Subject: Driverless carrier for electrode rolls

We make battery electrodes. Finished rolls travel on their shafts between coating, pressing and slitting machines, today by forklift, and we lose too many to dents. We want a driverless transport robot that brings a full roll to a machine and takes the empty core away on the same trip. Our plants will need about 150 a year.

A full roll is up to 900 mm in diameter and 650 mm wide. A core is 200 mm in diameter. Both have 100 mm shaft journals, 780 to 920 mm apart between centres. The total payload is 2,000 kg, and it may all lie in either roll position. The machines' chucks hold the shaft 1,600 to 1,700 mm above the floor and accept it within 1 mm. Raising or lowering may take 10 seconds.

The machines stand astride lanes 1,600 mm wide, which the robot can drive through. It must turn on the spot in a 2.4 m aisle and shift sideways there to line up with a lane. Floors are level, with joints up to 5 mm. Our goods lift takes 4,000 kg, robot and roll together. We need at least 1 m/s when loaded, and eight hours between charges with the robot moving half the time.

It must use our 48 V charging posts, whose contacts meet the end of the vehicle 128 mm (plus) and 88 mm (minus) above the floor. The rooms are dry, with fine conductive dust. That dust must stay out of the mechanisms, and grease must stay off the rolls. People walk in the same aisles, so ISO 3691-4 applies.

We are aiming for 95,000 euros each. You are a sheet-metal and machining shop. The tooling budget is 25,000 euros, enough for a few small tools and nothing large, and your biggest mill takes a workpiece of 2,000 x 1,600 mm.

# The design

**A shaft in the air, within a millimetre**

The hand-over sets the layout. The robot drives in below a hanging shaft, lifts it out of the chucks and drives on. A 100 mm shaft held at 1,600 mm has its underside at 1,550, so whatever carries it must drop below that. It must also hold a shaft centre at 1,700.

One option is a scissor table carrying a tall frame. It lifts well but corrects neither skew nor journal spacing. Hydraulic cylinders put oil near the electrode. I choose two towers, one on each side of the roll, each with two V-notched cradle plates. With the lift down the tips stand at 1,530 mm, 20 mm under the lowest shaft. The notch flanks slope at 35°, so a 100 mm journal sits with its centre at 1,519 mm, and 200 mm of lift takes it to 1,719. The two stations are 600 mm apart. A 900 mm roll beside a 200 mm core leaves 600 − 450 − 100 = 50 mm.

The worst load is 2,000 kg in one station, or 9.8 kN on each notch. Each flank then takes 9.8 / (2 cos 35°) = 6.0 kN. On the pad's 25 mm of flat width that gives a contact pressure of about 420 MPa, more than I want on painted mild steel. The notches therefore get screwed-on pads of hardened 42CrMo4. The cradles are S235, 31.75 mm thick, plasma-cut with stock and milled all round. A 3 kN side push bends the windowed ones to about 3,000 × 329 / 35,300 = 28 MPa at the foot of the window, so strength is not the limit there.

I expect a laser-guided vehicle to park within ±10 mm and about 1°. Inching 3.6 tonnes on polyurethane tyres to 1 mm is not something I trust, so each tower has its own cross and length slides. At the extremes of journal spacing, a tower moves 36 mm from its middle, plus 10 for parking and 5 for yaw. The cross slide has ±75. The length slide needs about 18 and has ±40. Opposite length moves take out skew.

**What the slides and lifts must push**

Changing the span under load drags a journal along its pads: 9.8 / cos 35° × 0.15 = 1.8 kN. A 400 W servo through a 5:1 gearbox and a ball screw of 5 mm lead gives 2π × 1.27 × 5 / 0.005 × 0.75 = 6 kN, and the driver limits it to 3. One motor turn moves the slide 1 mm. All four slide drives share motor, gearbox and bearing blocks, and the steering uses the same motor. That makes six alike per robot, which helps the price.

A raised notch stands about 1.2 m above the cross plate, so a side force there bends the plate hard. It is S355, left solid round the saddles where the outer length rail overhangs them.

The cross rails sit under the deck. Above it, the whole tower would start about 73 mm higher, and its head plate already ends only 50 mm below the inside of the cap. The saddles pass through slots that the slide base covers by 15 mm at both ends of travel.

Each tower lifts 1,000 kg of roll plus about 130 kg of carriage and cradles, or 11.1 kN. Four separate lift motors would cost more and could tilt a carriage. One 750 W servo with a 15:1 reducer turns a cross shaft, and bevel boxes drive a 40 × 10 ball screw under each cradle. It gives 2π × 2.39 × 15 / 0.010 × 0.75 = 17 kN. At 30 mm/s the full stroke takes 6.7 s. At rest the load puts at most 11,100 × 0.010 / 2π / 15 = 1.2 Nm on the motor, and the brake holds 3.2.

The carriage is 38.1 mm 6061 plate, because every kilogram of it is lifted. All its guide and nut seats are milled in one set-up. The uprights are milled from steel bar and braced across the tower by buttresses. Pleated bellows close the gap as the lift rises, and the guide blocks are sealed and self-lubricating.

**Driving 3.6 tonnes sideways**

My tally of pieces gives about 1,570 kg empty, so I size the running gear for 3,570 kg. Two fixed drive wheels would turn on the spot but not move sideways. Mecanum wheels do both, but put the whole load on small rollers and need four drives. I use two steered wheels on the centreline, 1,100 mm apart, and four twin-wheel castors.

Accelerating at 0.5 m/s² with 1.5% rolling resistance takes 1.8 + 0.5 = 2.3 kN, or 145 Nm a wheel. Each drive gives 135 Nm continuously and 400 at peak, and steady running needs 33. At 3,000 rpm, 30:1 and a 250 mm wheel, top speed is 1.3 m/s. I set 1.2.

Rigidly mounted drive wheels would lose grip at a floor joint. Four springs press each module down with 4 × 34 × 33.8 = 4.6 kN. With the module's own weight that makes 5.4 kN a wheel, so 2.3 kN of thrust needs a friction of only 0.21. A 5 mm dip costs 0.7 kN. Stiffer springs would take too much weight off the castors of an empty robot.

With the roll at one end and the castors trailing the wrong way, that end's castors carry 18 to 19 kN at rest. Even if one castor took all of it, its rating is 2,000 kg, or 19.6 kN. Braking at 0.8 m/s² puts at least 2,000 × 0.8 × 1.52 / 1.19 = 2.0 kN more on that end, from the roll alone. One castor couldn't take that, so before release I must work out how the frame shares it between two at a floor joint.

Steering swings 240°, and reversing the wheel covers every direction. The motor gives 1.27 × 50 × 4 × 0.87 = 220 Nm, against about 5,400 × 0.7 × 0.020 = 76 Nm to scrub an 80 mm tyre on the spot. The wheel motor's leads pass through a slip ring, so they never twist.

**A frame for 150 a year**

Large castings are outside the tooling budget. The frame is laser-cut S235 plate, tabbed and welded, with two 76 mm square tubes across it. At about 1,680 × 1,380 mm over the rim it fits the mill whole. The seats for both slide beds are faced, drilled and tapped there in one clamping. The accurate rail seats are milled on separate aluminium beds, which the shop can handle easily.

Panels are laser-cut, bent sheet, and the corners are rolled and welded. Only the light housings (1,200 a year) and switch cups (750) get moulds. Both are small, with 1° of draft on their deep walls.

Motors, gearboxes, guides, screws, castors, scanners and the 51.2 V, 150 Ah battery are bought. Two 270° scanners in opposite corners see all round. If only the wheel brakes act, they give 2 × 6 × 30 / 0.125 = 2.9 kN, or 0.8 m/s². The robot stops in 0.9 m, plus 0.5 m for reaction, inside a 1.8 m field. Cables reach the towers through drag chains, each bent to at least 7.5 cable diameters.

Drive modules are preloaded on the bench and bolted in from below. Castors, trays, battery and cross slides follow, then panels, length slides and towers. The deck sheets slide in last from the sides, and come out the same way for service. The battery leaves through the near side. Two jack screws per module lift the drive wheels, so a dead robot rolls on its castors.

**Against the request**

- Payload of 2,000 kg in either position: the sums above hold for pads and lifts. Frame, towers, guides and the castors under braking still need theirs; then all of it is to be tested under load.
- Shaft height 1,600 to 1,700 mm: met, 20 mm clear at the bottom and 19 mm spare at the top.
- Journal spacing: met, with travel left for parking error.
- Within 1 mm: to be tested. I estimate that the notches lean 1.2 to 1.4 mm under a full roll, so the cross slides must correct for it.
- Raising in 10 s: met, 6.7 s.
- 1,600 mm lane: met, 1,400 mm wide when travelling and 1,455 over the screw heads with both slides fully out.
- 2.4 m aisle: met, turning circle 2.16 m. Sideways travel: met, 1,700 mm long with both wheels steered to 90°.
- 5 mm joints: the suspension has ±10 mm; to be tested.
- Goods lift: met, about 3,570 kg of the 4,000 allowed. I had set myself 1,400 kg empty, and my tally is 170 over it. The first robot gets weighed.
- 1 m/s: met, 1.2.
- Eight hours: the battery allows 7.7 kWh / 8 h = 960 W on average, and I expect about 600. To be tested.
- Charging posts: met, bars centred at 128 and 88 mm.
- Dust and grease: to be tested. ISO 3691-4: missed while one failed lift brake or force limit can endanger a raised roll; the rest is to be assessed and tested.
- Price: not costed, and the moulds aren't yet priced against the 25,000 euros for tooling. The welded frame, shared motors, single lift motor per tower and two small moulds serve it.

Two weak spots remain. Each lift has only one holding brake, and if that or the gearing fails, the roll can drive the ball screws down. Each ball screw therefore needs a spring-applied brake of its own. The load can turn one screw with 11,100 × 0.010 / 2π = 18 Nm, and to stop a sinking roll as well as hold it the brake needs twice that, 36 Nm; its room, current and price have still to be worked out. And if a slide driver's force limit fails, the 12 kN peak against a raised, blocked cradle could bring the cross plate to yield. That is an estimate, so the limit and its stall trip must be proved on every robot. Because they can still fail later, with a roll up in the air, each cross drive also needs a slip coupling that lets go below 6 kN. On the screw, it must pass 3,000 × 0.005 / 2π / 0.75 = 3.2 Nm and slip before 6,000 × 0.005 / 2π = 4.8 Nm. The bell leaves it only about 50 mm between lock nut and gearbox, and the plugs of the two cross motors are just 60 mm apart, so its size and place have still to be worked out.

I haven't yet put the screw brakes or the slip couplings into the model that follows, and I won't release it for building until both are in and the castors' share of the load under braking is worked out.

design.py (build123d, millimetres) builds the pieces and their assembly, and ends with product, the parts list, where each made piece names the folder of its shop programs. Part 1 of 6:

FILE: design.py
"""A welded chassis on two sprung, steered drive wheels and four castors carries two towers. Each tower slides across
and along, and lifts two V-notch cradles on ball screws. The screen is at -X. Apart from a few fittings, the near
half is the far half turned by 180 degrees about Z."""

import functools
import itertools
import math
from contextlib import contextmanager

from build123d import *


def grid(us, vs):
    return [(u, v) for u in us for v in vs]


def corners(u, v, about=(0, 0)):
    return grid((about[0] - u, about[0] + u), (about[1] - v, about[1] + v))


def both(spots):
    """The spots, and their mirror images about u = 0."""
    return [(side * u, v) for side in (-1, 1) for u, v in spots]


def polar(radius, angle):
    return radius * math.cos(math.radians(angle)), radius * math.sin(math.radians(angle))


def bolt_circle(diameter, count, first=0):
    return [polar(diameter / 2, first + 360 * k / count) for k in range(count)]


def row(count, pitch, middle=0):
    return [middle + (k - (count - 1) / 2) * pitch for k in range(count)]


# ---------------------------------------------------------------- Sizes

# Sheet and plate as stocked
THIN, SKIN, DECK_T, RIM_T, STRAP_T = 1.52, 1.9, 2.66, 3.42, 4.76
FLOOR_T, WALL_T, SHELF_T, PAD_T, PLATE_T, SLAB_T, CRADLE_T, CARRIAGE_T = 6.35, 6.35, 12.7, 15.88, 19.05, 25.4, 31.75, 38.1
LEAD_IN, SEAT, CUT_PLAY, PRESS, SLIP, DRAFT = 0.5, 2, 0.4, 0.01, 0.05, 1
EDGE_BREAK = 0.3  # milled on the cradles; cut sheet is brushed to it before bending and coating, which is not drawn

# Metric screws
PITCH = {3: 0.5, 4: 0.7, 5: 0.8, 6: 1, 8: 1.25, 10: 1.5, 12: 1.75, 16: 2}
TAP_DRILL = {3: 2.5, 4: 3.3, 5: 4.2, 6: 5, 8: 6.8, 10: 8.5, 12: 10.2, 16: 14}
CLEAR = {3: 3.4, 4: 4.5, 5: 5.5, 6: 6.6, 8: 9, 10: 11, 12: 13.5}
CAP_HEAD = {3: 5.5, 4: 7, 5: 8.5, 6: 10, 8: 13, 10: 16, 12: 18}
COUNTERBORE = {3: 6.5, 4: 8, 5: 10, 6: 11, 8: 15, 10: 18, 12: 20}
HEX_KEY = {3: 2.5, 4: 3, 5: 4, 6: 5, 8: 6, 10: 8, 12: 10}
BUTTON_HEAD = {3: 5.7, 4: 7.6, 5: 9.5, 6: 10.5}
SMALL_KEY = {3: 2, 4: 2.5, 5: 3, 6: 4}
CLINCH = {3: (4.2, 6.3, 1.5), 4: (5.4, 7.9, 2), 6: (8.7, 11, 4)}  # self-clinching nuts: hole, body and height
DOWEL_D, DOWEL_L, DIAMOND_SHANK, NUT_M8 = 10, 30, 8, (13, 6.8)

# White body
BODY_X, BODY_Y, CORNER_R, CORNER_LEG, SEAM_GAP = 840, 690, 40, 360, 1
SEAM_X, SEAM_Y = BODY_X - CORNER_LEG, BODY_Y - CORNER_LEG
CLEARANCE = 40
BUMPER_H, BUMPER_OUT, BUMPER_JOINT = 30, 10, 40
SKIRT_Z, SLOT_LOW, SLOT_HIGH, SLOT_DEPTH, SLOT_CUT = CLEARANCE + BUMPER_H, 165, 222, 80, 45
DECK_Z, HATCH_Y, TOP_FLANGE, DECK_EDGE = 464, 115, 26, 14
UNDER_DECK = DECK_Z - DECK_T
PANEL_SCREW_IN, PANEL_HEAD, PANEL_HOLE, UPPER_SCREW_Z, LOWER_SCREW_Z = 17, 25, 9, (277, 432), 122
HATCH_SCREW_Y, DECK_SCREW_Y, DECK_SCREW_X, CORNER_SCREWS = 100, 130, (-300, 0, 300), (78, 265)
DECK_INSERT = (600, 236)  # its end and its outer edge, both under the slide base

# Fittings in the panels: along the panel as seen from outside, and height
FITTING_IN = 187
LIGHT, LIGHT_Z, LENS, LENS_T, LIGHT_DEPTH = (210, 40), 432, (198, 28), 3, 14
LIGHT_BOARD, LIGHT_SCREW, LIGHT_PLUG, BOARD_T = (216, 30), 102, 52, 1.6
CUP_LIP, STOP_Z, STOP_DEPTH, CUP_WALL, STOP_HOLE = (118, 80, 2.5), 339, 28, 3, 22.4
STOP_CUP, CUP_CLAMP_W = (110, 72), 60
INSERT, INSERT_T, INSERT_LAP, SCANNER_INSERTS, PLAIN_INSERTS = (140, 40), 2, 7, (277, 357), (335,)
SKIRT_WINDOW, SKIRT_WINDOW_Z = (92, 44), 139
SCREEN, SCREEN_AT, SCREEN_CUTOUT, GLASS, GLASS_UP = (204, 145), (-194, 370), (192, 138), (156, 88), 7
POWER_BUTTON, POWER_AT, DATA_PORT, DATA_AT = (42, 34), (-134, 265), (62, 53), (0, 290)
DATA_SCREWS = corners(25, 20)
DATA_BODY, DATA_DEPTH = (36, 28), 24
CAMERA, CAMERA_Z, CAMERA_SCREWS, SONAR_X, SONAR_D = (90, 26), 432, (-22, 22), 150, 25
SENSOR_DEPTH, SENSOR_PLUG, SCREEN_DEPTH, SCREEN_CLAMPS = 26, 14, 34, (-60, 60)
SIDE_SCREWS = grid([-403], (278, 358))  # they blank two spare mounting holes
SPEAKER_AT, SPEAKER_D = (90, 195), 48
CHARGE_BLOCK, CHARGE_Z, CHARGE_T, CHARGE_OUT = (200, 74), 108, 16, 6
BAR, BAR_T, BAR_SUNK, BAR_Y, BAR_SCREWS, BAR_TERMINAL, CHARGE_SCREWS = (150, 20), 6, 4, 20, (-60, 60), 17, (-50, 50)
SLEEVE = (12, 25)
SCANNER_IN, SCANNER_D, SCANNER_Z, SCANNER_SCREWS = 48, 80, 100, (-20, 20)
SLOT_PIN, SLOT_PIN_AT = (6, 15), (-14, -105)  # beside each scanner, under its beam
SCANNER_STUDS, STUD_L = [(-54, 14), (14, -54), (-54, -54)], 70
MAIN_SWITCH_AT, MAIN_SWITCH, KEY_AT, SERVICE_SOCKET_AT = (-170, 345), (60, 60, 45), (-30, 335), (60, 335)  # on the far side

# Slide base
BASE_X, BASE_Y, BASE_W, BASE_R, BASE_LOW, BASE_TOP = 642, 398, 504, 30, 472, 581
BASE_SCREW_Z, HANDLE_T, HANDLE_W, HANDLE_Z, HANDLE_SCREWS = 495, 2.28, 90, (500, 546), grid((-30, 30), [512])
BEARER_W, BEARER_ROW, COVER_SCREW_Y = 64, 16, (-180, -10, 230)
RIB_X, RIB_SCREW_Y = (-405, 0, 405), (-218, -18)
COVER_PAD, COVER_PAD_AT, RIB = (25, 28), (160, -3), (25, 230)

# Tower and cradles
TOWER_X, TOWER_IN, TOWER_OUT, CASE_TOP, CAP_LOW, CAP_TOP, HEIGHT = 497, 408, 605, 955, 1042, 1146, 1530
TOWER_Y, TOWER_W = (TOWER_IN + TOWER_OUT) / 2, TOWER_OUT - TOWER_IN
CASE_INNER_SCREWS, CASE_OUTER_SCREWS, CASE_SCREW_Z = (-400, 0, 400), (-481, 0, 481), (611, 933)
CAP_SCREW_Z, CAP_OUTER_SCREWS, CAP_INNER_SCREWS = 1077, (-448, -115, 115, 448), (-115, 115)
CAP_BLANK, CAP_BLANK_X, CAP_BLANK_Z = (36, 52), 305, 1102
PLEATS, PLEAT_DEPTH, RING_OPENING = 14, 13, (936, 162)
BELLOWS_FLANGE, STRIP, SIDE_STRIP_L, END_STRIP_L, STRIP_AT = 1, (12.7, 3), 930, 150, (481.5, 87.5)
SIDE_STRIP_SCREWS, END_STRIP_SCREWS = row(6, 176), row(2, 120)
STATION_X, CRADLE_IN, CRADLE_LOW = 300, 135, CAP_LOW + 5
CRADLE_BOLTS, CRADLE_HOLES, CRADLE_WINDOW, CRADLE_WINDOW_AT = grid((-100, 100), (1090, 1130)), grid((-102, 102), (1224, 1370)), (152, 210), (6, 1254)
NOTCH_DEPTH, NOTCH_SLOPE, NOTCH_SEAT, NOTCH_ROOT, NOTCH_PAD, NOTCH_PAD_AT, PAD_SCREWS = 72, 35, 133, 12, (116, 31, 12), 68, (-46, 46)
NOTCH_Z = HEIGHT - NOTCH_DEPTH - NOTCH_PAD[2] / math.cos(math.radians(NOTCH_SLOPE))
NOTCH_HOLES, PAD_LUG = grid((-105, 105), (1488, 1502)), (19, 9)
EDGE_COVER, EDGE_COVER_Z, EDGE_SCREWS, EDGE_SENSOR_Z = (300, 26, 20), 1315, (-80, 80), 1484
ROLL_SENSOR, ROLL_SENSOR_Z, ROLL_SENSOR_DEPTH = (47, 24), 1424, 18
RECESS, RECESS_Z, RECESS_DEPTH = (44, 22), 1405, 3
CRADLE_DOWELS, WAY_X, WAY_Z = grid((-60, 60), [1110]), 180, (1110, 1185)

# Slide stack, from the base cover down
FOOT_TOP, FOOT_T = BASE_TOP - SKIN - STRAP_T, 24
LENGTH_TOP = FOOT_TOP - FOOT_T
GUIDE_25 = dict(rail=(23, 22), block=(84, 48, 40), holes=17.5, thread=8, gap=5.5, screw=6, pitch=60, sunk=9)
GUIDE_30 = dict(rail=(28, 26), block=(98, 60, 45), holes=20, thread=10, gap=6, screw=8, pitch=80, sunk=12)
GUIDE_35 = dict(rail=(34, 29), block=(112, 70, 55), holes=25, thread=12, gap=7.5, screw=8, pitch=80, sunk=12)
LENGTH_SEAT = LENGTH_TOP - PLATE_T + SEAT - GUIDE_30["block"][2]
CROSS_TOP = LENGTH_SEAT + SEAT
SADDLE, SADDLE_NECK, SADDLE_FLANGE, SADDLE_BOLTS = (60, 310, 35), 166, 20, grid((-17, 17), row(3, 45))
SADDLE_Z = CROSS_TOP - PLATE_T - SADDLE[2]
CROSS_SEAT = SADDLE_Z - GUIDE_30["block"][2]
CROSS_TRAVEL, LENGTH_TRAVEL, LIFT_TRAVEL = 75, 40, 200
RAIL_X, CROSS_RAIL, CROSS_BLOCKS = 320, (480, 6), (-112, 112)
LENGTH_RAIL, LENGTH_RAIL_Y, LENGTH_SUNK = (840, 11), (-76, 164), 9.5
SLIDE_PLATE_X, CROSS_PLATE_Y, LENGTH_PLATE_Y, DRIVE_TONGUE = 440, (-100, 202), (-130, 208), (-5, 235, -242)
CROSS_NUT_Y, LENGTH_NUT_AT = 32, (100, -176)
CROSS_TOOLING, LENGTH_TOOLING = [*grid((-405, 0, 405), [110]), *grid((-380, 0, 290), [-20]), (110, -205)], both([(385, -20), (385, 40), (40, 48), (60, -118)])
BED_ARM, BED_BARS, BED_SPINE, BED_SEAT = (72, 490), (-97, -36, 132, 192), 70, 128
BED_Z, BED_TOOLING = CROSS_SEAT + SEAT - PLATE_T, both([*grid([180], (-66, 162)), *grid([292], (-225, 48, 225))])
BED_RAIL_BOLTS, BED_SPINE_BOLTS = row(CROSS_RAIL[1] - 1, GUIDE_30["pitch"]), (-8, 102)

# Slide drive, along its screw from the face of the nut bracket
AXIS_H, SLIDE_LEAD, SLIDE_RATIO, SLIDE_BUFFER = 35, 5, 5, (39, 27, 8)
SLIDE_NUT = dict(screw=25, body=40, length=51, flange=(62, 48, 10), holes=[polar(25.5, a + b) for a in (0, 180) for b in (-45, 0, 45)], size=6)  # DIN 69051 form B
BRACKET_L, BRACKET_W, CROSS_BRACKET_BOLTS, LENGTH_BRACKET_BOLTS = 38, 33, grid((9, 29), (-22, 22)), grid((12, 34, 116, 138), [60])
BLOCK_W, BLOCK_H, BLOCK_L, FIXED_WALL, END_WALL, BLOCK_FOOT = 88, 66, 35, 10, 21, (124, 25)
END_FLOAT, END_PLAY = 0.5, 0.02  # room of the floating bearing's outer ring, along its seat and across it
BLOCK_ROWS, FIXED_BOLT, END_BOLT, BLOCK_DOWELS = (9, 26), 53, 34, both([(33, -10)])
BELL_L, BELL_H, BELL_BOLTS, GEARBOX_L, COUPLING = 62, 66, corners(36, 14), 70, (32, 35)
SWITCH, SWITCH_SCREWS, SWITCH_GAP, HOME_AT, NIP = (30, 18, 10), (-8, 8), 2, (19, 48), 0.3
LENGTH_ARM, VANE = (SWITCH[2] + SWITCH_GAP - AXIS_H, LENGTH_TOP - PLATE_T - CROSS_TOP - AXIS_H), (51, 10)
LENGTH_BRACKET, ARM_SIDES = (50.8, 150), (47, 74)

# Servo motors: flange, length, pilot, bolt circle, screw, shaft diameter and length
SERVO_400, SERVO_750, SERVO_1500 = (60, 125, 50, 70, 5, 14, 30), (80, 165, 70, 90, 6, 19, 35), (130, 170, 110, 145, 8, 22, 50)
MOTOR_FLANGE, PLUG_L = 8, 15

# Lift, from the top of the tower foot in the plane of its screws
LIFT_Y, LIFT_LEAD, LIFT_RATIO, LIFT_BUFFER = 512, 10, 15, (62, 44, 10)
CARRIAGE_FACE = TOWER_IN + CRADLE_T - LIFT_Y
CARRIAGE_BACK = CARRIAGE_FACE + CARRIAGE_T
CARRIAGE_SEAT, SEAT_POCKET, CARRIAGE_SUNK = CARRIAGE_BACK - SEAT, (130, 106), 11.5
UPRIGHT, UPRIGHT_X, LIFT_RAIL, LIFT_RAIL_Z, LIFT_BLOCK_Z = (76.2, 44.45, 495), 410, (480, 6), 250, (78, 230)
UPRIGHT_Y = CARRIAGE_SEAT + GUIDE_35["block"][2] - SEAT
BACK_Y, FRAME_HALF, HEAD_BOLTS = UPRIGHT_Y + UPRIGHT[1], UPRIGHT_X + UPRIGHT[0] / 2, (-20, 20)
BUTTRESS, BUTTRESS_BOLT_Y, BUTTRESS_BOLTS, BACK_BOLT_Z = (-72, 100, -10, 460), (-58, -30), grid([BACK_Y - 12], row(5, 80, LIFT_RAIL_Z)), (60, 210, 370, 450)
CARRIAGE_LEG, MOTOR_NOTCH, CARRIAGE_TOOLING = (366, 445, 30), (95, 440), both([(140, 470), (280, 350), (410, 150), (420, 440)])
FOOT_Y, FOOT_BOLTS, FOOT_DOWELS = (-87, 94), both([(420, -40), (420, 79), (215, 79), (100, -66)]), both([(250, -68)])
BEARER_BOLT_Y, CASE_BOLT_Y, CABLE_WINDOW = (-60, 50), (-35, 35), (-155, 10, 64, 56)
BOX, BOX_BOLTS, BOX_FOOT, REDUCER_H, SHAFT_D, SHAFT_HALF, KEY = 100, corners(62, 35), 14, 175, 20, 205, (6, 50)
END_KEY, END_KEY_AT, KEY_SUNK, LIFT_COUPLING = (6, 22), 191, 3.5, (56, 58)
HOUSING_D, HOUSING_H, HOUSING_FLOOR, HOUSING_CAP, HOUSING_BOLTS, SPIGOT = 100, 50, 15, 12, bolt_circle(82, 4, 45), (60, 3)
CAP_GAP = 0.5  # the thrust cap seats on the bearings, this far clear of its housing
LIFT_NUT = dict(screw=40, body=63, length=113, flange=(93, 70, 18), holes=[polar(39, a + b) for a in (0, 180) for b in (-45, -15, 15, 45)], size=8)  # DIN 69051 form B, with safety nut
NUT_Z = BOX + HOUSING_H + HOUSING_CAP + LIFT_BUFFER[2] + LIFT_NUT["flange"][2]
NUT_BLOCK, LEDGE, NUT_BLOCK_BOLTS = (110, BACK_Y - SWITCH[2] - SWITCH_GAP, 70), 15, grid((-42, 42), (33, 57))
STEADY_DEPTH, LIMITS, LOW_BOX_AT, HIGH_BOX_AT, JUNCTION, JUNCTION_SCREWS = 13, grid([258], (195, 455)), (120, 420), (150, 541), (70, 30, 20), (-20, 20)

# Frame
FLOOR_TOP, GALLERY, INNER_Y = CLEARANCE + FLOOR_T, 87, 290
FRAME_X, FRAME_Y, FRAME_CUT = BODY_X - GALLERY, BODY_Y - GALLERY, 48
TAB, SIDE_TABS, END_TABS, STRAP_W, STRAP_Z, RIM_TAB_Z = (60, 5), (-380, 380), (-400, 400), 70, (226, 456), 150
TUBE, TUBE_WALL, TUBE_L, RAIL_PAD = (76.2, 76.2), 4.76, 1300, (38.1, 16)
TUBE_Z, SHELF_Z = BED_Z - RAIL_PAD[1] - TUBE[1], BED_Z - SHELF_T
SHELF_W, BAY_TOP, BATTERY_DOOR, TRAY_DOOR, HATCH_BEARER = 100, 302, 228, 250, (160, 30)
LIFTING_PAD, LIFTING_EYE_IN = 100, 29
CASTOR_AT, CASTOR_H, CASTOR_BOLTS, CASTOR_D, CASTOR_TRAIL, CASTOR_PLATE_X = (595, 446), 200, corners(60, 80), 150, 55, 480
CASTOR_TWIN, CASTOR_WELL = 31.5, 145

# Drive module, from the floor on its steering axis
MODULE_X, WHEEL_D, WHEEL_W, HUB_D, HUB_WEB, WHEEL_RATIO = 550, 250, 80, 220, (22, 36), 30
AXLE_Z, HUB_BOLTS, HUB_PILOT, HUB_GEARBOX_D, HUB_FLANGE = WHEEL_D / 2, bolt_circle(70, 6), 40, 120, (172, 16)
HANGER_Y, HANGER_BOLTS, FLANGE_BOLTS = 48, (-58, -34, 34, 58), [polar(76, a + b) for a in (0, 90, 180, 270) for b in (-15, 15)]
GEAR_MODULE, GEAR_TEETH, PINION_TEETH, BACKLASH, GEAR_Z, GEAR_W, GEAR_BORE, STEER_RATIO = 3, 80, 20, 0.2, 274, 25, 64, 50
GEAR_CENTRES, PINION_TURN = GEAR_MODULE * (GEAR_TEETH + PINION_TEETH) / 2, 36
PINION_AT, ENCODER_AT, PINION_HUB, ENCODER_HUB, ENCODER_W = polar(GEAR_CENTRES, 225), polar(GEAR_CENTRES, 45), (40, 42), (26, 35), 12
KEYWAY, END_WASHER = SHAFT_D / 2 + 2.8, (28, 4)  # DIN 6885
SLEW, SLEW_INNER_BOLTS, SLEW_OUTER_BOLTS, SLEW_PILOT = (90, 148, 210, 25), bolt_circle(112, 6, 30), bolt_circle(187, 6), 160
CARRIER_Z, CARRIER, CARRIER_TOOLING = GEAR_Z + GEAR_W + SLEW[3] + 3 - SEAT, (330, 430), [*corners(75, 203), *both([(148, 35)])]
STEER_BOX, STEER_NECK, STEER_BOLTS, ENCODER_BOLTS, ENCODER_FLAT = 80, 50, corners(32, 32), corners(26, 26), 0.5
STEER_RANGE, HORN, STEER_STOP, STOP_R, STOP_BOLTS, BUFFER = (-30, 210), (160, 218, 242), (31.75, 44.45, 109), 143, (-12, 12), (25, 8)
SPRING_TRAVEL, SPRINGS_AT, SPRING_SUNK, JACKS, JACK_SEAT, JACK_L = 10, corners(130, 182), 3, both([(150, 0)]), 6, 130
SPRING = dict(wire=7, outer=56, active_coils=6, free_length=119)  # 34 N/mm, 1.15 kN as fitted: the empty robot keeps 4 kN on its castors
BRIDGE_Z, BRIDGE_BOLTS = UNDER_DECK - PLATE_T, [*corners(80, 232), *corners(80, 264)]
MODULE_Z, MODULE_PLATE, MODULE_TOOLING = BRIDGE_Z - PLATE_T, (330, 560), [*corners(135, 250), *grid([0], (-180, 180))]
SPRING_Z = CARRIER_Z + PLATE_T - SPRING_SUNK
SPRING_L = MODULE_Z + SPRING_SUNK - SPRING_Z
BUFFER_SQUEEZE, BUFFER_NOTCH, BUFFER_Z = 1, 34, MODULE_Z - SPRING_TRAVEL - BUFFER[1]
CHEEK, CHEEK_Y, CHEEK_Z, CHEEK_LEDGE, CHEEK_BOLTS = (70, 27), 165, (248, BUFFER_Z + BUFFER[1] - BUFFER_SQUEEZE), (112, 24), grid((-20, 20), (124, 150))
SPRING_RAIL, SPRING_RAIL_Z, SPRING_BLOCK_Z, CHANNEL_PLAY = (200, 4), 322, (274, 368), 0.2
COLUMN, COLUMN_Y, COLUMN_BOLTS = (100, 50.8, 204), CHEEK_Y + CHEEK[1] + GUIDE_25["block"][2] - 2 * SEAT, corners(34, 13)
SLIP_RING, SLIP_RING_Z, SLIP_RING_BOLTS, SLIP_RING_FLAT, SLIP_RING_PLUG_Z = (86, 109), GEAR_Z + GEAR_W + 4, bolt_circle(76, 3, 30), 40, 394
SAFE_SPEED_PLUG = (9, 372)
TORQUE_ARM, ARM_SCREWS = (106, 21), (-9, 9)  # its screws: how far out on the carrier, and how high on the slip ring
NOTCH, GROMMET_T, WHEEL_CABLES, UNDER_GEAR = (42, 22), 10, ((-9, 14), (13, 7)), 9  # the wheel motor's power and signal cable: place and diameter

# Drag chains: bend radius, 7.5 cable diameters or more, and the runs from the bend to the fixed and the moving end
CHAIN, SIDE_CHAIN, CHAIN_WALL, CHAIN_EAR, EAR_T, SIDE_EAR = (48, 18), (36, 18), 1.5, 32, 5, grid((-8, 8), [18])
CROSS_CHAIN, CROSS_CHAIN_AT, SPACER_L = (75, 70, 50), (398, 471), 20
LENGTH_CHAIN, LENGTH_CHAIN_AT = (70, 50, 50), (-260, sum(LENGTH_RAIL_Y) / 2)
LIFT_CHAIN, LIFT_CHAIN_AT = ((BACK_Y - CARRIAGE_BACK - CHAIN[1]) / 2, 140, 70), (150, 186)
CHAIN_SHELF_Z, SLIDE_GAP = CROSS_TOP - PLATE_T - SPACER_L - 2 * CROSS_CHAIN[0] - CHAIN[1], LENGTH_TOP - PLATE_T - CROSS_TOP

# Battery and electrical trays
BATTERY, BATTERY_BOLTS, READER_AT = (380, 540, 195), corners(200, 60), (-248, 0)
RUNNER, RUNNER_X, RUNNER_END = (44, 25), BATTERY_BOLTS[-1][0], BODY_Y - 22
BATTERY_Z, BATTERY_PLUGS, BATTERY_PLUG_Z = FLOOR_TOP + RUNNER[1], (-60, 0, 60, 120), 158  # plugs: plus, minus, bus and power button
TRAY, TRAY_Y, TRAY_H, TRAY_FOOT, TRAY_BOLTS = (490, 225), 447, 20, 26, corners(200, 127)
DRIVE_TRAY, DRIVE_TRAY_AT, CONTROL_TRAY, CONTROL_TRAY_AT, TRAY_CUT = (250, 270), (611, 437), (360, 270), (-556, 437), 80
BAY_BOLTS, BAY_TRAY_Z = [(500, 313), (722, 313), (500, 558), (645, 558)], CASTOR_H + PAD_T + SPACER_L + DECK_T
UNIT_EAR, UNIT_SOCKET = 7, 10

# Units on the trays: length, width and height, and their places
DRIVER, IO_BOX, BUS_BAR, READER = (160, 48, 100), (140, 56, 30), (100, 34, 30), (50, 50, 60)
DRIVER_AT, IO_BOX_AT, BUS_BAR_AT = dict(slide=(-92, -30), lift=(-36, -30), wheel=(20, -30)), (88, -30), (-45, 95)
CONTACTOR, PRECHARGE, FUSE, BRANCH_FUSE, MAIN_BUS, CONVERTER, CHOPPER = (56, 56, 62), (80, 40, 40), (76, 32, 40), (44, 20, 25), (140, 34, 30), (130, 90, 45), (160, 70, 50)
CONTACTOR_AT, PRECHARGE_AT = dict(plus=(-195, -76), minus=(-100, -76), first=(-5, -76), second=(90, -76)), (188, -76)
CHARGE_FUSE_AT, FUSE_AT, BRANCH_FUSE_AT, MAIN_BUS_AT, CONVERTER_AT, CHOPPER_AT = (-185, -12), (-70, -12), (25, -12), (155, -12), (-163, 58), (148, 62)
SMALL_FUSES_AT, BRAKE_RELAY, BRAKE_RELAYS_AT = grid([-44], row(4, 25, 59)), (70, 23, 60), grid(row(2, 27, 24), [58])
CONTROLLER, SAFETY, ROUTER, USB_HUB, IO_BOARD = (140, 110, 60), (135, 100, 70), (100, 56, 30), (100, 36, 30), (140, 90)
CONTROLLER_AT, SAFETY_AT, ROUTER_AT, USB_HUB_AT = (-85, -60), (85, -62), (-85, 33), (-62, 90)
IO_BOARD_AT, IO_BOARD_SCREWS, STANDOFF_H = (85, 55), corners(65, 40), 10
IO_PLUGS = dict(supply=(-48, 34), controller=(-24, 34), safety=(0, 34), router=(24, 34), hub=(48, 34), bus=(-40, -36), coil=(40, -36))

# ---------------------------------------------------------------- Modelling helpers

UP, DOWN, EAST, WEST, NORTH, SOUTH = (0, 0, 1), (0, 0, -1), (1, 0, 0), (-1, 0, 0), (0, 1, 0), (0, -1, 0)
CUT = Mode.SUBTRACT
STANDING, HANGING = (Align.CENTER, Align.CENTER, Align.MIN), (Align.CENTER, Align.CENTER, Align.MAX)
features = []


def piece(**entry):
    """Enters a piece in the parts list under its function's name, and keeps its holes, seats and pockets."""

    def enter(build):
        @functools.wraps(build)
        @functools.cache
        def make():
            features.clear()
            shape = build()
            make.features = list(features)
            return shape

        make.folder = build.__name__.removeprefix("make_")
        make.title, make.entry = make.folder.replace("_", " ").capitalize(), entry
        return make

    return enter


def made(material, finish):
    return piece(material=material, finish=finish)


def bought(name, grams, finish="steel", material="steel"):
    return piece(bought=name, grams=grams, finish=finish, material=material)


def on_z(z, spots):
    return [(x, y, z) for x, y in spots]


def on_y(y, spots):
    return [(x, y, z) for x, z in spots]


def on_x(x, spots):
    return [(x, y, z) for y, z in spots]


def shifted(spots, du=0, dv=0):
    return [(u + du, v + dv) for u, v in spots]


def facing(points, way):
    return Locations(*[Plane(point, z_dir=way) for point in points])


def outline(*points):
    """A face through corners (u, v) or (u, v, radius)."""
    face = Face(Wire.make_polygon([p[:2] for p in points]))
    for u, v, radius in (p for p in points if len(p) > 2 and p[2]):
        face = face.fillet_2d(radius, [face.vertices().sort_by_distance((u, v, 0))[0]])
    return face if face.normal_at().Z > 0 else -face


def folded(thickness, *points, radius=None):
    """The section of a bent sheet that lies to the left of the path, with the inside radius of its bends."""
    radius, path = radius or thickness, [Vector(*p) for p in points]
    ways = [(b - a).normalized() for a, b in zip(path, path[1:])]
    near, far = [], []
    for point, before, after in zip(path, [ways[0], *ways], [*ways, ways[-1]]):
        turn = before.cross(after).Z
        other = point + Vector(-before.Y - after.Y, before.X + after.X) * (thickness / (1 + before.dot(after)))
        near.append((point.X, point.Y, (abs(turn) > 1e-6) * (radius + thickness * (turn > 0))))
        far.append((other.X, other.Y, (abs(turn) > 1e-6) * (radius + thickness * (turn < 0))))
    return outline(*near, *reversed(far))


def window(u0, u1, v0, v1, radius):
    with Locations(((u0 + u1) / 2, (v0 + v1) / 2)):
        RectangleRounded(abs(u1 - u0), abs(v1 - v0), radius, mode=CUT)


def block(x0, x1, y0, y1, z0, z1, mode=Mode.ADD):
    with Locations(((x0 + x1) / 2, (y0 + y1) / 2, (z0 + z1) / 2)):
        Box(abs(x1 - x0), abs(y1 - y0), abs(z1 - z0), mode=mode)


def rod(d, start, end, plane=Plane.XY, spots=((0, 0),), mode=Mode.ADD):
    with Locations(plane.offset(min(start, end))), Locations(*spots):
        Cylinder(d / 2, abs(end - start), align=STANDING, mode=mode)


def slab(size, radius, start, end, at=(0, 0), mode=Mode.ADD, draft=0):
    with BuildSketch(Plane.XY.offset(start)) as sketch, Locations(at):
        RectangleRounded(*size, radius)
    extrude(sketch.sketch, amount=end - start, taper=draft, mode=mode)


def flat_at(part, z):
    return part.faces().filter_by(Plane.XY).filter_by_position(Axis.Z, z - 0.01, z + 0.01)[0]


def turned(*profile):
    """Revolves corners (diameter, z) or (diameter, z, chamfer) about Z."""
    points, count = [], len(profile)
    for k, corner in enumerate(profile):
        here = Vector(corner[0] / 2, corner[1])
        beside = [Vector(profile[j % count][0] / 2, profile[j % count][1]) for j in (k - 1, k + 1)]
        points += [here + (other - here).normalized() * corner[2] for other in beside] if len(corner) > 2 else [here]
    features.append(dict(kind="turned", profile=[(p.X, p.Y) for p in points]))
    revolve(Plane.XZ * outline(*[(p.X, p.Y) for p in points]), Axis.Z)


def machined(part, kind, points, way, **sizes):
    features.append(dict(kind=kind, points=[tuple(p) for p in points], way=tuple(way), before=part.part, **sizes))


def sink(points, way, *steps, tip=False):
    """Cuts a hole of (diameter, depth) corners at each point, with the drill's point if it is blind."""
    d, depth = steps[-1]
    end = depth + tip * d / 2 / math.tan(math.radians(59))
    cutter = Solid.revolve(Plane.XZ * outline((0, 0), *[(d / 2, -z) for d, z in steps], (0, -end)), 360, Axis.Z)
    with facing(points, way):
        add(cutter, mode=CUT, clean=False)


def drill(part, points, way, d, depth, blind=False):
    """Holes from the face that looks that way."""
    machined(part, "drill", points, way, d=d, depth=depth, blind=blind)
    sink(points, way, (d, 0), (d, depth), tip=blind)


def tap(part, points, way, size, depth, blind=False):
    core, deep = TAP_DRILL[size], depth + math.ceil(3 * PITCH[size])
    machined(part, "tap", points, way, d=size, depth=depth, blind=blind, deep=deep)
    sink(points, way, (size, 0), (size, depth), *[(core, depth), (core, deep)] * blind, tip=blind)


def clinch(part, points, way, size, thickness):
    """Holes for self-clinching nuts, which are pressed into the back of the sheet."""
    drill(part, points, way, CLINCH[size][0], thickness)
    features[-1]["nut"] = size


def counterbore(part, points, way, size, depth, sunk=None):
    d, head, sunk = CLEAR[size], COUNTERBORE[size], sunk or size + 0.5
    machined(part, "counterbore", points, way, d=d, depth=depth, head=head, sunk=sunk)
    sink(points, way, (head, 0), (head, sunk), (d, sunk), (d, depth))


def countersink(part, points, way, size, depth):
    d, head = CLEAR[size], round(2.24 * size + 0.05, 1)  # ISO 10642
    machined(part, "countersink", points, way, d=d, depth=depth, head=head)
    sink(points, way, (head, 0), (d, (head - d) / 2), (d, depth))


def ream(part, points, way, d, depth, blind=False):
    core, deep = round(d - 0.3, 1), depth + 2
    machined(part, "ream", points, way, d=d, depth=depth, blind=blind, deep=deep, core=core)
    sink(points, way, (d + 2 * LEAD_IN, 0), (d, LEAD_IN), (d, depth), *[(core, depth), (core, deep)] * blind, tip=blind)


def pin_seats(part, points, way, depth):
    """Press seats for pairs of a dowel and a diamond pin."""
    for k, d in enumerate((DOWEL_D, DIAMOND_SHANK)):
        ream(part, points[k::2], way, d - 0.02, depth)


def bore(part, points, way, d, depth, fit=True, through=False):
    """A round pocket or opening; one that fits something has a lead-in."""
    machined(part, "bore", points, way, d=d, depth=depth, fit=fit, through=through)
    sink(points, way, *([(d + 2 * LEAD_IN, 0), (d, LEAD_IN)] if fit else [(d, 0)]), (d, depth))


def pocket(part, points, way, size, depth, radius=0, along=EAST):
    """A milled pocket; without a radius it is a step or channel that runs out of the piece."""
    machined(part, "pocket", points, way, size=size, depth=depth, radius=radius, along=along)
    with BuildSketch(*[Plane(point, x_dir=along, z_dir=way) for point in points]) as sketch:
        RectangleRounded(*size, radius) if radius else Rectangle(*size)
    extrude(sketch.sketch, amount=-depth, mode=CUT)


def break_edges(part, point, way):
    """Chamfers the outline and the windows of the face that looks that way."""
    machined(part, "chamfer", [point], way, size=EDGE_BREAK)
    chamfer(part.faces().sort_by(Axis(point, way))[-1].edges(), EDGE_BREAK)


def male_thread(d, pitch, start, end):
    features.append(dict(kind="thread", male=True, d=d, pitch=pitch, start=start, end=end))


def female_thread(d, pitch, start, end):
    features.append(dict(kind="thread", male=False, d=d, pitch=pitch, start=start, end=end))


def tooth_gaps(teeth):
    """All that a hob takes from a spur gear's rim, with a tooth on +X."""
    pitch_r = GEAR_MODULE * teeth / 2
    base_r, root_r, out_r = pitch_r * math.cos(math.radians(20)), pitch_r - 1.25 * GEAR_MODULE, pitch_r + GEAR_MODULE + 0.3
    involute = lambda r: math.degrees(math.tan(a := math.acos(min(base_r / r, 1))) - a)
    half_gap = lambda r: 90 / teeth + math.degrees(BACKLASH / 2 / pitch_r) - involute(pitch_r) + involute(r)
    low_r = max(base_r, root_r)
    radii = [low_r + (out_r - low_r) * k / 4 for k in range(5)]
    with BuildSketch() as gap:
        with BuildLine():
            for side in (-1, 1):
                Spline(*[polar(r, side * half_gap(r)) for r in radii])
            root = [polar(r, side * half_gap(low_r)) for side in (-1, 1) for r in sorted({low_r, root_r})[::side]]
            Polyline(*root)
            Polyline(polar(out_r, -half_gap(out_r)), (out_r + 1, 0), polar(out_r, half_gap(out_r)))
        make_face()
    with BuildSketch() as gaps, PolarLocations(0, teeth, 180 / teeth):
        add(gap.sketch)
    return gaps.sketch


# ---------------------------------------------------------------- Frame

FRAME_STEEL = made("mild steel S235", "dark grey paint")
BRIGHT_STEEL = made("mild steel S235", "zinc steel")
WHITE_SHEET, BLACK_SHEET = made("steel DC01", "white paint"), made("steel DC01", "#141414 paint")
ALUMINIUM, BLACK_ACRYLIC = made("aluminium 6061-T6", "aluminium"), made("acrylic", "#222222 plastic")


def halves(spots):
    """The spots of one half of the robot, and those of the other."""
    return [(side * x, side * y) for side in (1, -1) for x, y in spots]


def tabs_below(places):
    with Locations(*[(u, FLOOR_TOP) for u in places]):
        Rectangle(TAB[0], 2 * TAB[1])


def beam_notches():
    """Room for the cross tubes and the drive shelf, which are lowered into a lengthwise plate."""
    with Locations(*[(side * RAIL_X, TUBE_Z) for side in (-1, 1)]):
        Rectangle(TUBE[0] + CUT_PLAY, DECK_Z, align=(Align.CENTER, Align.MIN), mode=CUT)
    with Locations((0, SHELF_Z)):
        Rectangle(SHELF_W + CUT_PLAY, DECK_Z, align=(Align.CENTER, Align.MIN), mode=CUT)


@FRAME_STEEL
def make_floor_plate():
    inset = SKIN + RIM_T
    scanner = (BODY_X - SCANNER_IN, BODY_Y - SCANNER_IN)
    with BuildPart() as part:
        with BuildSketch():
            RectangleRounded(2 * (BODY_X - inset), 2 * (BODY_Y - inset), CORNER_R - inset)
            with Locations(*halves([(MODULE_X, 0)])):
                RectangleRounded(MODULE_PLATE[0] + 16, MODULE_PLATE[1] + 6, 30, mode=CUT)
            with Locations(*corners(*CASTOR_AT)):
                Circle(CASTOR_WELL, mode=CUT)
            with Locations(*halves([(0, TRAY_Y)])):
                RectangleRounded(320, 200, 30, mode=CUT)
            with Locations(*corners(340, TRAY_Y)):
                RectangleRounded(180, 220, 30, mode=CUT)
            RectangleRounded(320, 500, 30, mode=CUT)
            with Locations(*grid(SIDE_TABS, [side * y for side in (-1, 1) for y in (INNER_Y + WALL_T / 2, FRAME_Y - WALL_T / 2)])):
                Rectangle(TAB[0] + CUT_PLAY, WALL_T + CUT_PLAY, mode=CUT)
            with Locations(*both(grid([FRAME_X - WALL_T / 2], END_TABS))):
                Rectangle(WALL_T + CUT_PLAY, TAB[0] + CUT_PLAY, mode=CUT)
            with Locations(READER_AT):
                Circle(18, mode=CUT)
        extrude(amount=FLOOR_T)
        tap(part, on_z(FLOOR_T, shifted(TRAY_BOLTS, 0, TRAY_Y)), UP, 6, FLOOR_T)
        tap(part, on_z(FLOOR_T, halves(shifted(SCANNER_STUDS, *scanner))), UP, 8, FLOOR_T)
        tap(part, on_z(FLOOR_T, ears(READER, READER_AT, 90)), UP, 4, FLOOR_T)
    return part.part


@FRAME_STEEL
def make_inner_plate():
    half = FRAME_X - WALL_T
    with BuildPart() as part:
        with BuildSketch(Plane.XZ):
            add(outline((-half, FLOOR_TOP), (half, FLOOR_TOP), (half, UNDER_DECK), (-half, UNDER_DECK)))
            tabs_below(SIDE_TABS)
            beam_notches()
            window(-BATTERY_DOOR, BATTERY_DOOR, 0, BAY_TOP, 20)
            for side in (-1, 1):
                window(side * 450, side * 660, 250, 415, 25)
                window(side * 420, side * 680, 90, 165, 25)
                window(side * 100, side * 240, 365, 430, 20)
        extrude(amount=-WALL_T)
    return part.part


@FRAME_STEEL
def make_side_plate():
    half = FRAME_X - FRAME_CUT
    with BuildPart() as part:
        with BuildSketch(Plane.XZ):
            add(outline((-half, FLOOR_TOP), (half, FLOOR_TOP), (half, UNDER_DECK), (-half, UNDER_DECK)))
            tabs_below(SIDE_TABS)
            beam_notches()
            window(-TRAY_DOOR, TRAY_DOOR, 0, BAY_TOP, 25)
            for side in (-1, 1):
                window(side * 450, side * 660, 270, 420, 25)
                window(side * 420, side * 660, 90, 165, 25)
        extrude(amount=WALL_T)
    return part.part


@FRAME_STEEL
def make_end_plate():
    half = FRAME_Y - FRAME_CUT
    with BuildPart() as part:
        with BuildSketch(Plane.YZ):
            add(outline((-half, FLOOR_TOP), (half, FLOOR_TOP), (half, UNDER_DECK), (-half, UNDER_DECK)))
            tabs_below(END_TABS)
            for side in (-1, 1):
                window(side * 25, side * 245, 95, 400, 25)
                window(side * 345, side * 510, 270, 420, 25)
                window(side * 345, side * 510, 90, 165, 25)
        extrude(amount=-WALL_T)
    return part.part


@FRAME_STEEL
def make_castor_plate():
    x0, x1, y0, y1 = CASTOR_PLATE_X, FRAME_X - WALL_T, INNER_Y + WALL_T, FRAME_Y - WALL_T
    edge = [(x0, y0), (x1, y0), (x1, FRAME_Y - FRAME_CUT), (FRAME_X - FRAME_CUT, y1), (x0, y1)]
    with BuildPart() as part:
        with BuildSketch():
            add(outline(*shifted(edge, -CASTOR_AT[0], -CASTOR_AT[1])))
            Circle(40, mode=CUT)
        extrude(amount=PAD_T)
        tap(part, on_z(PAD_T, CASTOR_BOLTS), UP, 12, PAD_T)
        tap(part, on_z(PAD_T, shifted(BAY_BOLTS, -CASTOR_AT[0], -CASTOR_AT[1])), UP, 5, PAD_T)
    return part.part


@FRAME_STEEL
def make_lifting_pad():
    """Takes an M16 hoist ring for crane or tow rope, once the deck sheets are drawn out."""
    with BuildPart() as part:
        with BuildSketch():
            add(outline((0, 0, 15), (-LIFTING_PAD, 0), (-LIFTING_PAD, -6), (-6, -LIFTING_PAD), (0, -LIFTING_PAD)))
        extrude(amount=-PLATE_T)
        tap(part, [(-LIFTING_EYE_IN, -LIFTING_EYE_IN, 0)], UP, 16, PLATE_T)
    return part.part


@FRAME_STEEL
def make_bridge():
    x0, x1 = -188, FRAME_X - WALL_T - MODULE_X
    with BuildPart() as part:
        with BuildSketch():
            add(outline((x0, -INNER_Y), (x1, -INNER_Y), (x1, INNER_Y), (x0, INNER_Y)))
            for side in (-1, 1):
                window(side * 18, side * 166, -205, 205, 25)
        extrude(amount=PLATE_T)
        tap(part, on_z(0, BRIDGE_BOLTS), DOWN, 12, PLATE_T)
        tap(part, on_z(PLATE_T, grid([0], (-DECK_SCREW_Y, -HATCH_SCREW_Y, HATCH_SCREW_Y, DECK_SCREW_Y))), UP, 4, 8, blind=True)
    return part.part


PAD_BOLTS = [side * BASE_Y + y for side in (-1, 1) for y in BED_RAIL_BOLTS]


@FRAME_STEEL
def make_cross_tube():
    """The threads of the rail pad run on through its top wall."""
    with BuildPart() as part:
        with BuildSketch(Plane.XZ):
            RectangleRounded(*TUBE, 2 * TUBE_WALL)
            RectangleRounded(TUBE[0] - 2 * TUBE_WALL, TUBE[1] - 2 * TUBE_WALL, TUBE_WALL, mode=CUT)
        extrude(amount=TUBE_L / 2, both=True)
        tap(part, on_z(TUBE[1] / 2, grid([0], PAD_BOLTS)), UP, 10, TUBE_WALL)
    return part.part


@FRAME_STEEL
def make_rail_pad():
    """Carries the slide beds of both towers. Both pads and both shelves are milled to one level and tapped in one set-up of the welded frame."""
    width, height = RAIL_PAD
    with BuildPart() as part:
        Box(TUBE_L, width, height, align=STANDING)
        tap(part, on_z(height, grid(PAD_BOLTS, [0])), UP, 10, height)
    return part.part


def drive_stations(travel):
    """Where a slide drive's fixed and end blocks face its nut."""
    flange = SLIDE_NUT["flange"][2]
    return -flange - travel - SLIDE_BUFFER[2], SLIDE_NUT["length"] - flange + travel + SLIDE_BUFFER[2]


FIXED_BOLTS, END_BOLTS = both(grid([FIXED_BOLT], [-z for z in BLOCK_ROWS])), both(grid([END_BOLT], BLOCK_ROWS))


def drive_bolts(travel):
    """The screws of both blocks, along the drive and across it."""
    fixed, end = drive_stations(travel)
    return [(z, x) for x, z in shifted(FIXED_BOLTS, 0, fixed) + shifted(END_BOLTS, 0, end)]


def drive_dowels(travel):
    return [(z, x) for x, z in shifted(BLOCK_DOWELS, 0, drive_stations(travel)[0])]


@FRAME_STEEL
def make_drive_shelf():
    """Props the middle of a slide bed, on a seat that is milled after welding."""
    y0, *_, y1 = BED_BARS
    with BuildPart() as part:
        with BuildSketch():
            add(outline((-SHELF_W / 2, INNER_Y - BASE_Y), (SHELF_W / 2, INNER_Y - BASE_Y), (SHELF_W / 2, FRAME_Y - BASE_Y), (-SHELF_W / 2, FRAME_Y - BASE_Y)))
        extrude(amount=PAD_T)
        pocket(part, [(0, (y0 + y1) / 2, PAD_T)], UP, (SHELF_W + 50, y1 - y0 + 2), PAD_T - SHELF_T)
        tap(part, on_z(SHELF_T, grid([0], BED_SPINE_BOLTS)), UP, 10, SHELF_T)
    return part.part


@FRAME_STEEL
def make_battery_runner():
    """Two of these run out to the near rim, just above its top: the battery slides over it on to a trolley."""
    half, height = RUNNER[0] / 2, RUNNER[1]
    with BuildPart() as part:
        with BuildSketch(Plane.XZ.offset(-BATTERY[1] / 2)):
            add(folded(RIM_T, (half, 0), (half, height), (-half, height), (-half, 0)))
        extrude(amount=BATTERY[1] / 2 + RUNNER_END)
        clinch(part, on_z(height, shifted(BATTERY_BOLTS[2:], -RUNNER_X)), UP, 6, RIM_T)
    return part.part


@FRAME_STEEL
def make_hatch_bearer():
    with BuildPart() as part:
        with BuildSketch(Plane.YZ):
            Rectangle(2 * INNER_Y, HATCH_BEARER[1], align=(Align.CENTER, Align.MAX))
        extrude(amount=WALL_T)
    return part.part


@FRAME_STEEL
def make_chain_shelf():
    half, (y0, y1) = CHAIN_EAR + 7, (y - CROSS_CHAIN_AT[1] for y in (INNER_Y + WALL_T, FRAME_Y - WALL_T))
    with BuildPart() as part:
        block(-half, half, y0, y1, 0, -FLOOR_T)
        tap(part, on_z(0, both([(CHAIN_EAR, -CROSS_CHAIN[1])])), UP, 5, FLOOR_T)
    return part.part

@FRAME_STEEL
def make_rim():
    """Half of the hoop that carries the bumper, with the tabs that the skirts are screwed to."""
    x, y = BODY_X - SKIN, BODY_Y - SKIN
    with BuildPart() as part:
        with BuildSketch(Plane.XY.offset(CLEARANCE)):
            add(folded(RIM_T, (6, -y), (x, -y), (x, y), (6, y), radius=CORNER_R - SKIN - RIM_T))
        extrude(amount=BUMPER_H)
        for side in (-1, 1):
            block(SEAM_X - STRAP_W / 2, SEAM_X + STRAP_W / 2, side * y, side * (y - RIM_T), SKIRT_Z, RIM_TAB_Z)
            block(x - RIM_T, x, side * SEAM_Y - STRAP_W / 2, side * SEAM_Y + STRAP_W / 2, SKIRT_Z, RIM_TAB_Z)
        for side in (-1, 1):
            clinch(part, on_y(side * y, grid(row(2, 2 * PANEL_SCREW_IN, SEAM_X), [LOWER_SCREW_Z])), (0, side, 0), 6, RIM_T)
            clinch(part, on_x(x, grid(row(2, 2 * PANEL_SCREW_IN, side * SEAM_Y), [LOWER_SCREW_Z])), EAST, 6, RIM_T)
    return part.part


@FRAME_STEEL
def make_seam_strap():
    with BuildPart() as part:
        with BuildSketch(Plane.YZ):
            add(folded(WALL_T, (STRAP_Z[1], -GALLERY), (STRAP_Z[1], -SKIN), (STRAP_Z[0], -SKIN), (STRAP_Z[0], -GALLERY), radius=1.5 * WALL_T))
        extrude(amount=STRAP_W / 2, both=True)
        tap(part, on_z(-SKIN, both(grid([PANEL_SCREW_IN], UPPER_SCREW_Z))), UP, 6, WALL_T)
    return part.part


@BRIGHT_STEEL
def make_scanner_bracket():
    """Is levelled between the nuts of three studs. Its slots are open, so it slides out of the corner with the scanner."""
    with BuildPart() as part:
        with BuildSketch():
            add(outline((30, 30, 20), (-66, 30, 3), (-66, -66, 3), (30, -66, 3)))
            with Locations(*shifted(SCANNER_STUDS, *polar(20, 225))):
                SlotCenterToCenter(40, CLEAR[8], rotation=45, mode=CUT)
            with Locations(*grid(SCANNER_SCREWS, [0])):
                Circle(CLEAR[5] / 2, mode=CUT)
        extrude(amount=-STRAP_T)
    return part.part


@FRAME_STEEL
def make_charge_post():
    with BuildPart() as part:
        with BuildSketch():
            add(outline((-80, FLOOR_TOP - CHARGE_Z), (80, FLOOR_TOP - CHARGE_Z), (80, 45, 8), (-80, 45, 8)))
            with Locations(*halves([(-BAR_TERMINAL, BAR_Y)])):
                Circle(15, mode=CUT)
        extrude(amount=-FLOOR_T)
        tap(part, on_z(0, grid(CHARGE_SCREWS, [0])), UP, 5, FLOOR_T)
    return part.part


# ---------------------------------------------------------------- Panels and deck
# A centre panel's X runs to the right as seen from outside, Y up from the floor and Z outward.
# A corner's origin is on the floor under the point where its two faces would meet.


def panel_holes(half, heights):
    rod(PANEL_HOLE, 0, -SKIN, spots=both(grid([half - PANEL_SCREW_IN], heights)), mode=CUT)


def upper_panel(half):
    """Face, top flange and slot roof, with the openings for camera and sonar."""
    with BuildSketch(Plane.YZ) as section:
        add(folded(SKIN, (UNDER_DECK, -TOP_FLANGE), (UNDER_DECK, 0), (SLOT_HIGH, 0), (SLOT_HIGH, -SLOT_DEPTH - SKIN)))
    extrude(section.sketch, amount=half - SEAM_GAP / 2, both=True)
    panel_holes(half, UPPER_SCREW_Z)
    with BuildSketch() as openings:
        with Locations((0, CAMERA_Z)):
            SlotOverall(CAMERA[0] + CUT_PLAY, CAMERA[1] + CUT_PLAY)
        with Locations((SONAR_X, CAMERA_Z)):
            Circle(SONAR_D / 2)
    extrude(openings.sketch, amount=-SKIN, mode=CUT)


def lower_panel(half):
    """Skirt, slot floor and the slot's back wall."""
    with BuildSketch(Plane.YZ) as section:
        add(folded(SKIN, (SLOT_HIGH - SEAM_GAP / 2, -SLOT_DEPTH), (SLOT_LOW, -SLOT_DEPTH), (SLOT_LOW, 0), (SKIRT_Z + SEAM_GAP / 2, 0)))
    extrude(section.sketch, amount=half - SEAM_GAP / 2, both=True)
    panel_holes(half, [LOWER_SCREW_Z])


def lapped(size):
    return size[0] - 2 * INSERT_LAP, size[1] - 2 * INSERT_LAP


END_FLANGE_SCREWS = grid((-DECK_SCREW_Y, -HATCH_SCREW_Y, HATCH_SCREW_Y, DECK_SCREW_Y), [-DECK_EDGE])


@WHITE_SHEET
def make_upper_side_panel():
    with BuildPart() as part:
        upper_panel(SEAM_X)
        clinch(part, on_y(UNDER_DECK, grid(DECK_SCREW_X, [-DECK_EDGE])), NORTH, 4, SKIN)
        clinch(part, on_z(0, SIDE_SCREWS), UP, 4, SKIN)
    return part.part


@WHITE_SHEET
def make_service_panel():
    """The far side's upper panel, with main switch, brake release and service socket."""
    with BuildPart() as part:
        upper_panel(SEAM_X)
        slab([side + CUT_PLAY for side in STOP_CUP], 8, 0, -SKIN, MAIN_SWITCH_AT, CUT)
        rod(STOP_HOLE, 0, -SKIN, spots=[KEY_AT], mode=CUT)  # IEC 60947-5-1, 22 mm
        slab([side + CUT_PLAY for side in DATA_BODY], 3, 0, -SKIN, SERVICE_SOCKET_AT, CUT)
        clinch(part, on_y(UNDER_DECK, grid(DECK_SCREW_X, [-DECK_EDGE])), NORTH, 4, SKIN)
        clinch(part, on_z(0, shifted(DATA_SCREWS, *SERVICE_SOCKET_AT)), UP, 3, SKIN)
    return part.part


@WHITE_SHEET
def make_upper_front_panel():
    with BuildPart() as part:
        upper_panel(SEAM_Y)
        slab([side + 2 * CUT_PLAY for side in SCREEN_CUTOUT], 2, 0, -SKIN, SCREEN_AT, CUT)  # 7 inch panel cut-out, 192 x 138 +1/-0
        rod(STOP_HOLE, 0, -SKIN, spots=[POWER_AT], mode=CUT)  # IEC 60947-5-1, 22 mm
        slab([side + CUT_PLAY for side in DATA_BODY], 3, 0, -SKIN, DATA_AT, CUT)
        clinch(part, on_y(UNDER_DECK, END_FLANGE_SCREWS), NORTH, 4, SKIN)
        clinch(part, on_z(0, shifted(DATA_SCREWS, *DATA_AT)), UP, 3, SKIN)
    return part.part


@WHITE_SHEET
def make_upper_rear_panel():
    with BuildPart() as part:
        upper_panel(SEAM_Y)
        clinch(part, on_y(UNDER_DECK, END_FLANGE_SCREWS), NORTH, 4, SKIN)
    return part.part


@WHITE_SHEET
def make_side_skirt():
    with BuildPart() as part:
        lower_panel(SEAM_X)
        slab(lapped(SKIRT_WINDOW), 4, 0, -SKIN, (0, SKIRT_WINDOW_Z), CUT)
        grille = [(0, 0), *bolt_circle(18, 6), *bolt_circle(35, 12)]
        rod(4, -SLOT_DEPTH, -SLOT_DEPTH - SKIN, spots=shifted(grille, *SPEAKER_AT), mode=CUT)
    return part.part


@WHITE_SHEET
def make_front_skirt():
    with BuildPart() as part:
        lower_panel(SEAM_Y)
        slab((CHARGE_BLOCK[0] + 1, 2 * CHARGE_BLOCK[1] + 1), 3, 0, -SKIN, (0, CHARGE_Z - CHARGE_BLOCK[1] / 2), CUT)
    return part.part


@WHITE_SHEET
def make_rear_skirt():
    with BuildPart() as part:
        lower_panel(SEAM_Y)
    return part.part


LEG = CORNER_LEG - SEAM_GAP / 2
STOP_FACE, INSERT_FACE = Plane((0, -FITTING_IN, 0), x_dir=NORTH, z_dir=EAST), Plane((-FITTING_IN, 0, 0), x_dir=WEST, z_dir=NORTH)


def corner_skin(low, high, screw_heights):
    with BuildSketch(Plane.XY.offset(low)) as section:
        add(folded(SKIN, (0, -LEG), (0, 0), (-LEG, 0), radius=CORNER_R - SKIN))
    extrude(section.sketch, amount=high - low)
    seam = CORNER_LEG - PANEL_SCREW_IN - FITTING_IN
    rod(PANEL_HOLE, 0, -SKIN, STOP_FACE, grid([-seam], screw_heights), CUT)
    rod(PANEL_HOLE, 0, -SKIN, INSERT_FACE, grid([seam], screw_heights), CUT)


def upper_corner(insert_heights):
    corner_skin(SLOT_HIGH, UNDER_DECK, UPPER_SCREW_Z)
    openings = [(STOP_FACE, LIGHT_Z, LIGHT, 2), (INSERT_FACE, LIGHT_Z, LIGHT, 2), (STOP_FACE, STOP_Z, STOP_CUP, 8)]
    for face, height, size, radius in openings + [(INSERT_FACE, z, lapped(INSERT), 3) for z in insert_heights]:
        with BuildSketch(face) as opening, Locations((0, height)):
            RectangleRounded(size[0] + CUT_PLAY, size[1] + CUT_PLAY, radius)
        extrude(opening.sketch, amount=-SKIN, mode=CUT)


@WHITE_SHEET
def make_scanner_corner():
    with BuildPart() as part:
        upper_corner(SCANNER_INSERTS)
    return part.part


@WHITE_SHEET
def make_plain_corner():
    with BuildPart() as part:
        upper_corner(PLAIN_INSERTS)
    return part.part


@WHITE_SHEET
def make_corner_skirt():
    with BuildPart() as part:
        corner_skin(SKIRT_Z + SEAM_GAP / 2, SLOT_LOW, [LOWER_SCREW_Z])
    return part.part


def ledge(width, cut):
    """An L that lies inside a corner's skin, with its inner corner filled in on the slant."""
    return outline((-SKIN, -LEG), (-SKIN, -SKIN, CORNER_R - SKIN), (-LEG, -SKIN), (-LEG, -width), (-width - cut, -width, 2), (-width, -width - cut, 2), (-width, -LEG))


@WHITE_SHEET
def make_corner_ledge():
    with BuildPart() as part:
        with BuildSketch():
            add(ledge(SLOT_DEPTH + SKIN + 1, SLOT_CUT))
        extrude(amount=SKIN)
    return part.part


@WHITE_SHEET
def make_scanner_ledge():
    with BuildPart() as part:
        with BuildSketch():
            add(ledge(SLOT_DEPTH + SKIN + 1, SLOT_CUT))
            with Locations((-SCANNER_IN, -SCANNER_IN)):
                Circle(SCANNER_D / 2 + 2, mode=CUT)
                Rectangle(2 * SLOT_DEPTH, SCANNER_D + 4, rotation=45, align=(Align.MAX, Align.CENTER), mode=CUT)  # open behind the scanner, to draw off
        extrude(amount=SKIN)
        drill(part, on_z(SKIN, [SLOT_PIN_AT]), UP, SLOT_PIN[0], SKIN)
    return part.part


@WHITE_SHEET
def make_corner_wall():
    depth, cut = SLOT_DEPTH, SLOT_DEPTH + SLOT_CUT
    with BuildPart() as part:
        with BuildSketch():
            add(folded(SKIN, (-depth, -LEG), (-depth, -cut), (-cut, -depth), (-LEG, -depth)))
        extrude(amount=SLOT_HIGH - SLOT_LOW - SEAM_GAP / 2)
    return part.part


CORNER_DECK_SCREWS = [spot for far in CORNER_SCREWS for spot in ((-DECK_EDGE, -far), (-far, -DECK_EDGE))]


@WHITE_SHEET
def make_corner_top():
    with BuildPart() as part:
        with BuildSketch():
            add(ledge(TOP_FLANGE, 20))
        extrude(amount=-RIM_T)
        clinch(part, on_z(0, CORNER_DECK_SCREWS), UP, 6, RIM_T)
    return part.part


END_X = BODY_X - DECK_EDGE
HATCH_SCREWS = both(grid((MODULE_X, END_X), (-HATCH_SCREW_Y, HATCH_SCREW_Y)))
INSERT_SCREWS, DECK_SCREWS = both([(MODULE_X, DECK_SCREW_Y)]), both([(END_X, DECK_SCREW_Y)]) + grid(DECK_SCREW_X, [BODY_Y - DECK_EDGE])
DECK_CORNER_SCREWS = both(shifted(CORNER_DECK_SCREWS, BODY_X, BODY_Y))


@BLACK_SHEET
def make_deck_hatch():
    with BuildPart() as part:
        with BuildSketch():
            Rectangle(2 * BODY_X, 2 * HATCH_Y - SEAM_GAP)
            with Locations(*HATCH_SCREWS):
                Circle(2.5, mode=CUT)
        extrude(amount=DECK_T)
    return part.part


@BLACK_SHEET
def make_deck_insert():
    """Lies under the slide base, and shuts the open ends of the deck sheet's slots."""
    (half, far), near = DECK_INSERT, HATCH_Y + SEAM_GAP / 2
    with BuildPart() as part:
        with BuildSketch():
            add(outline((-half, near), (half, near), (half, far, 3), (-half, far, 3)))
            with Locations(*INSERT_SCREWS):
                Circle(2.5, mode=CUT)
        extrude(amount=DECK_T)
    return part.part


@BLACK_SHEET
def make_deck_sheet():
    """Its slots for saddles, nut bracket and cables stay under the slide base through the whole travel.
    They are open inward, so the sheet draws out sideways with the tower standing."""
    edge, end = HATCH_Y + SEAM_GAP / 2, BASE_Y + SADDLE_NECK / 2 + CROSS_TRAVEL + 4
    saddle, bracket, (half, far) = SADDLE[0] / 2 + 4, BRACKET_W + 4, (size + SEAM_GAP for size in DECK_INSERT)
    with BuildPart() as part:
        with BuildSketch():
            add(outline((-BODY_X, edge), (BODY_X, edge), (BODY_X, BODY_Y, CORNER_R), (-BODY_X, BODY_Y, CORNER_R)))
            window(-half, half, 0, far, 4)
            for x0, x1 in ((-RAIL_X - saddle, saddle - RAIL_X), (-bracket, bracket), (RAIL_X - saddle, CROSS_CHAIN_AT[0] + CHAIN_EAR + 10)):
                window(x0, x1, 0, end, 4)
            with Locations(*DECK_SCREWS):
                Circle(2.5, mode=CUT)
            with Locations(*DECK_CORNER_SCREWS):
                Circle(3.5, mode=CUT)
        extrude(amount=DECK_T)
    return part.part
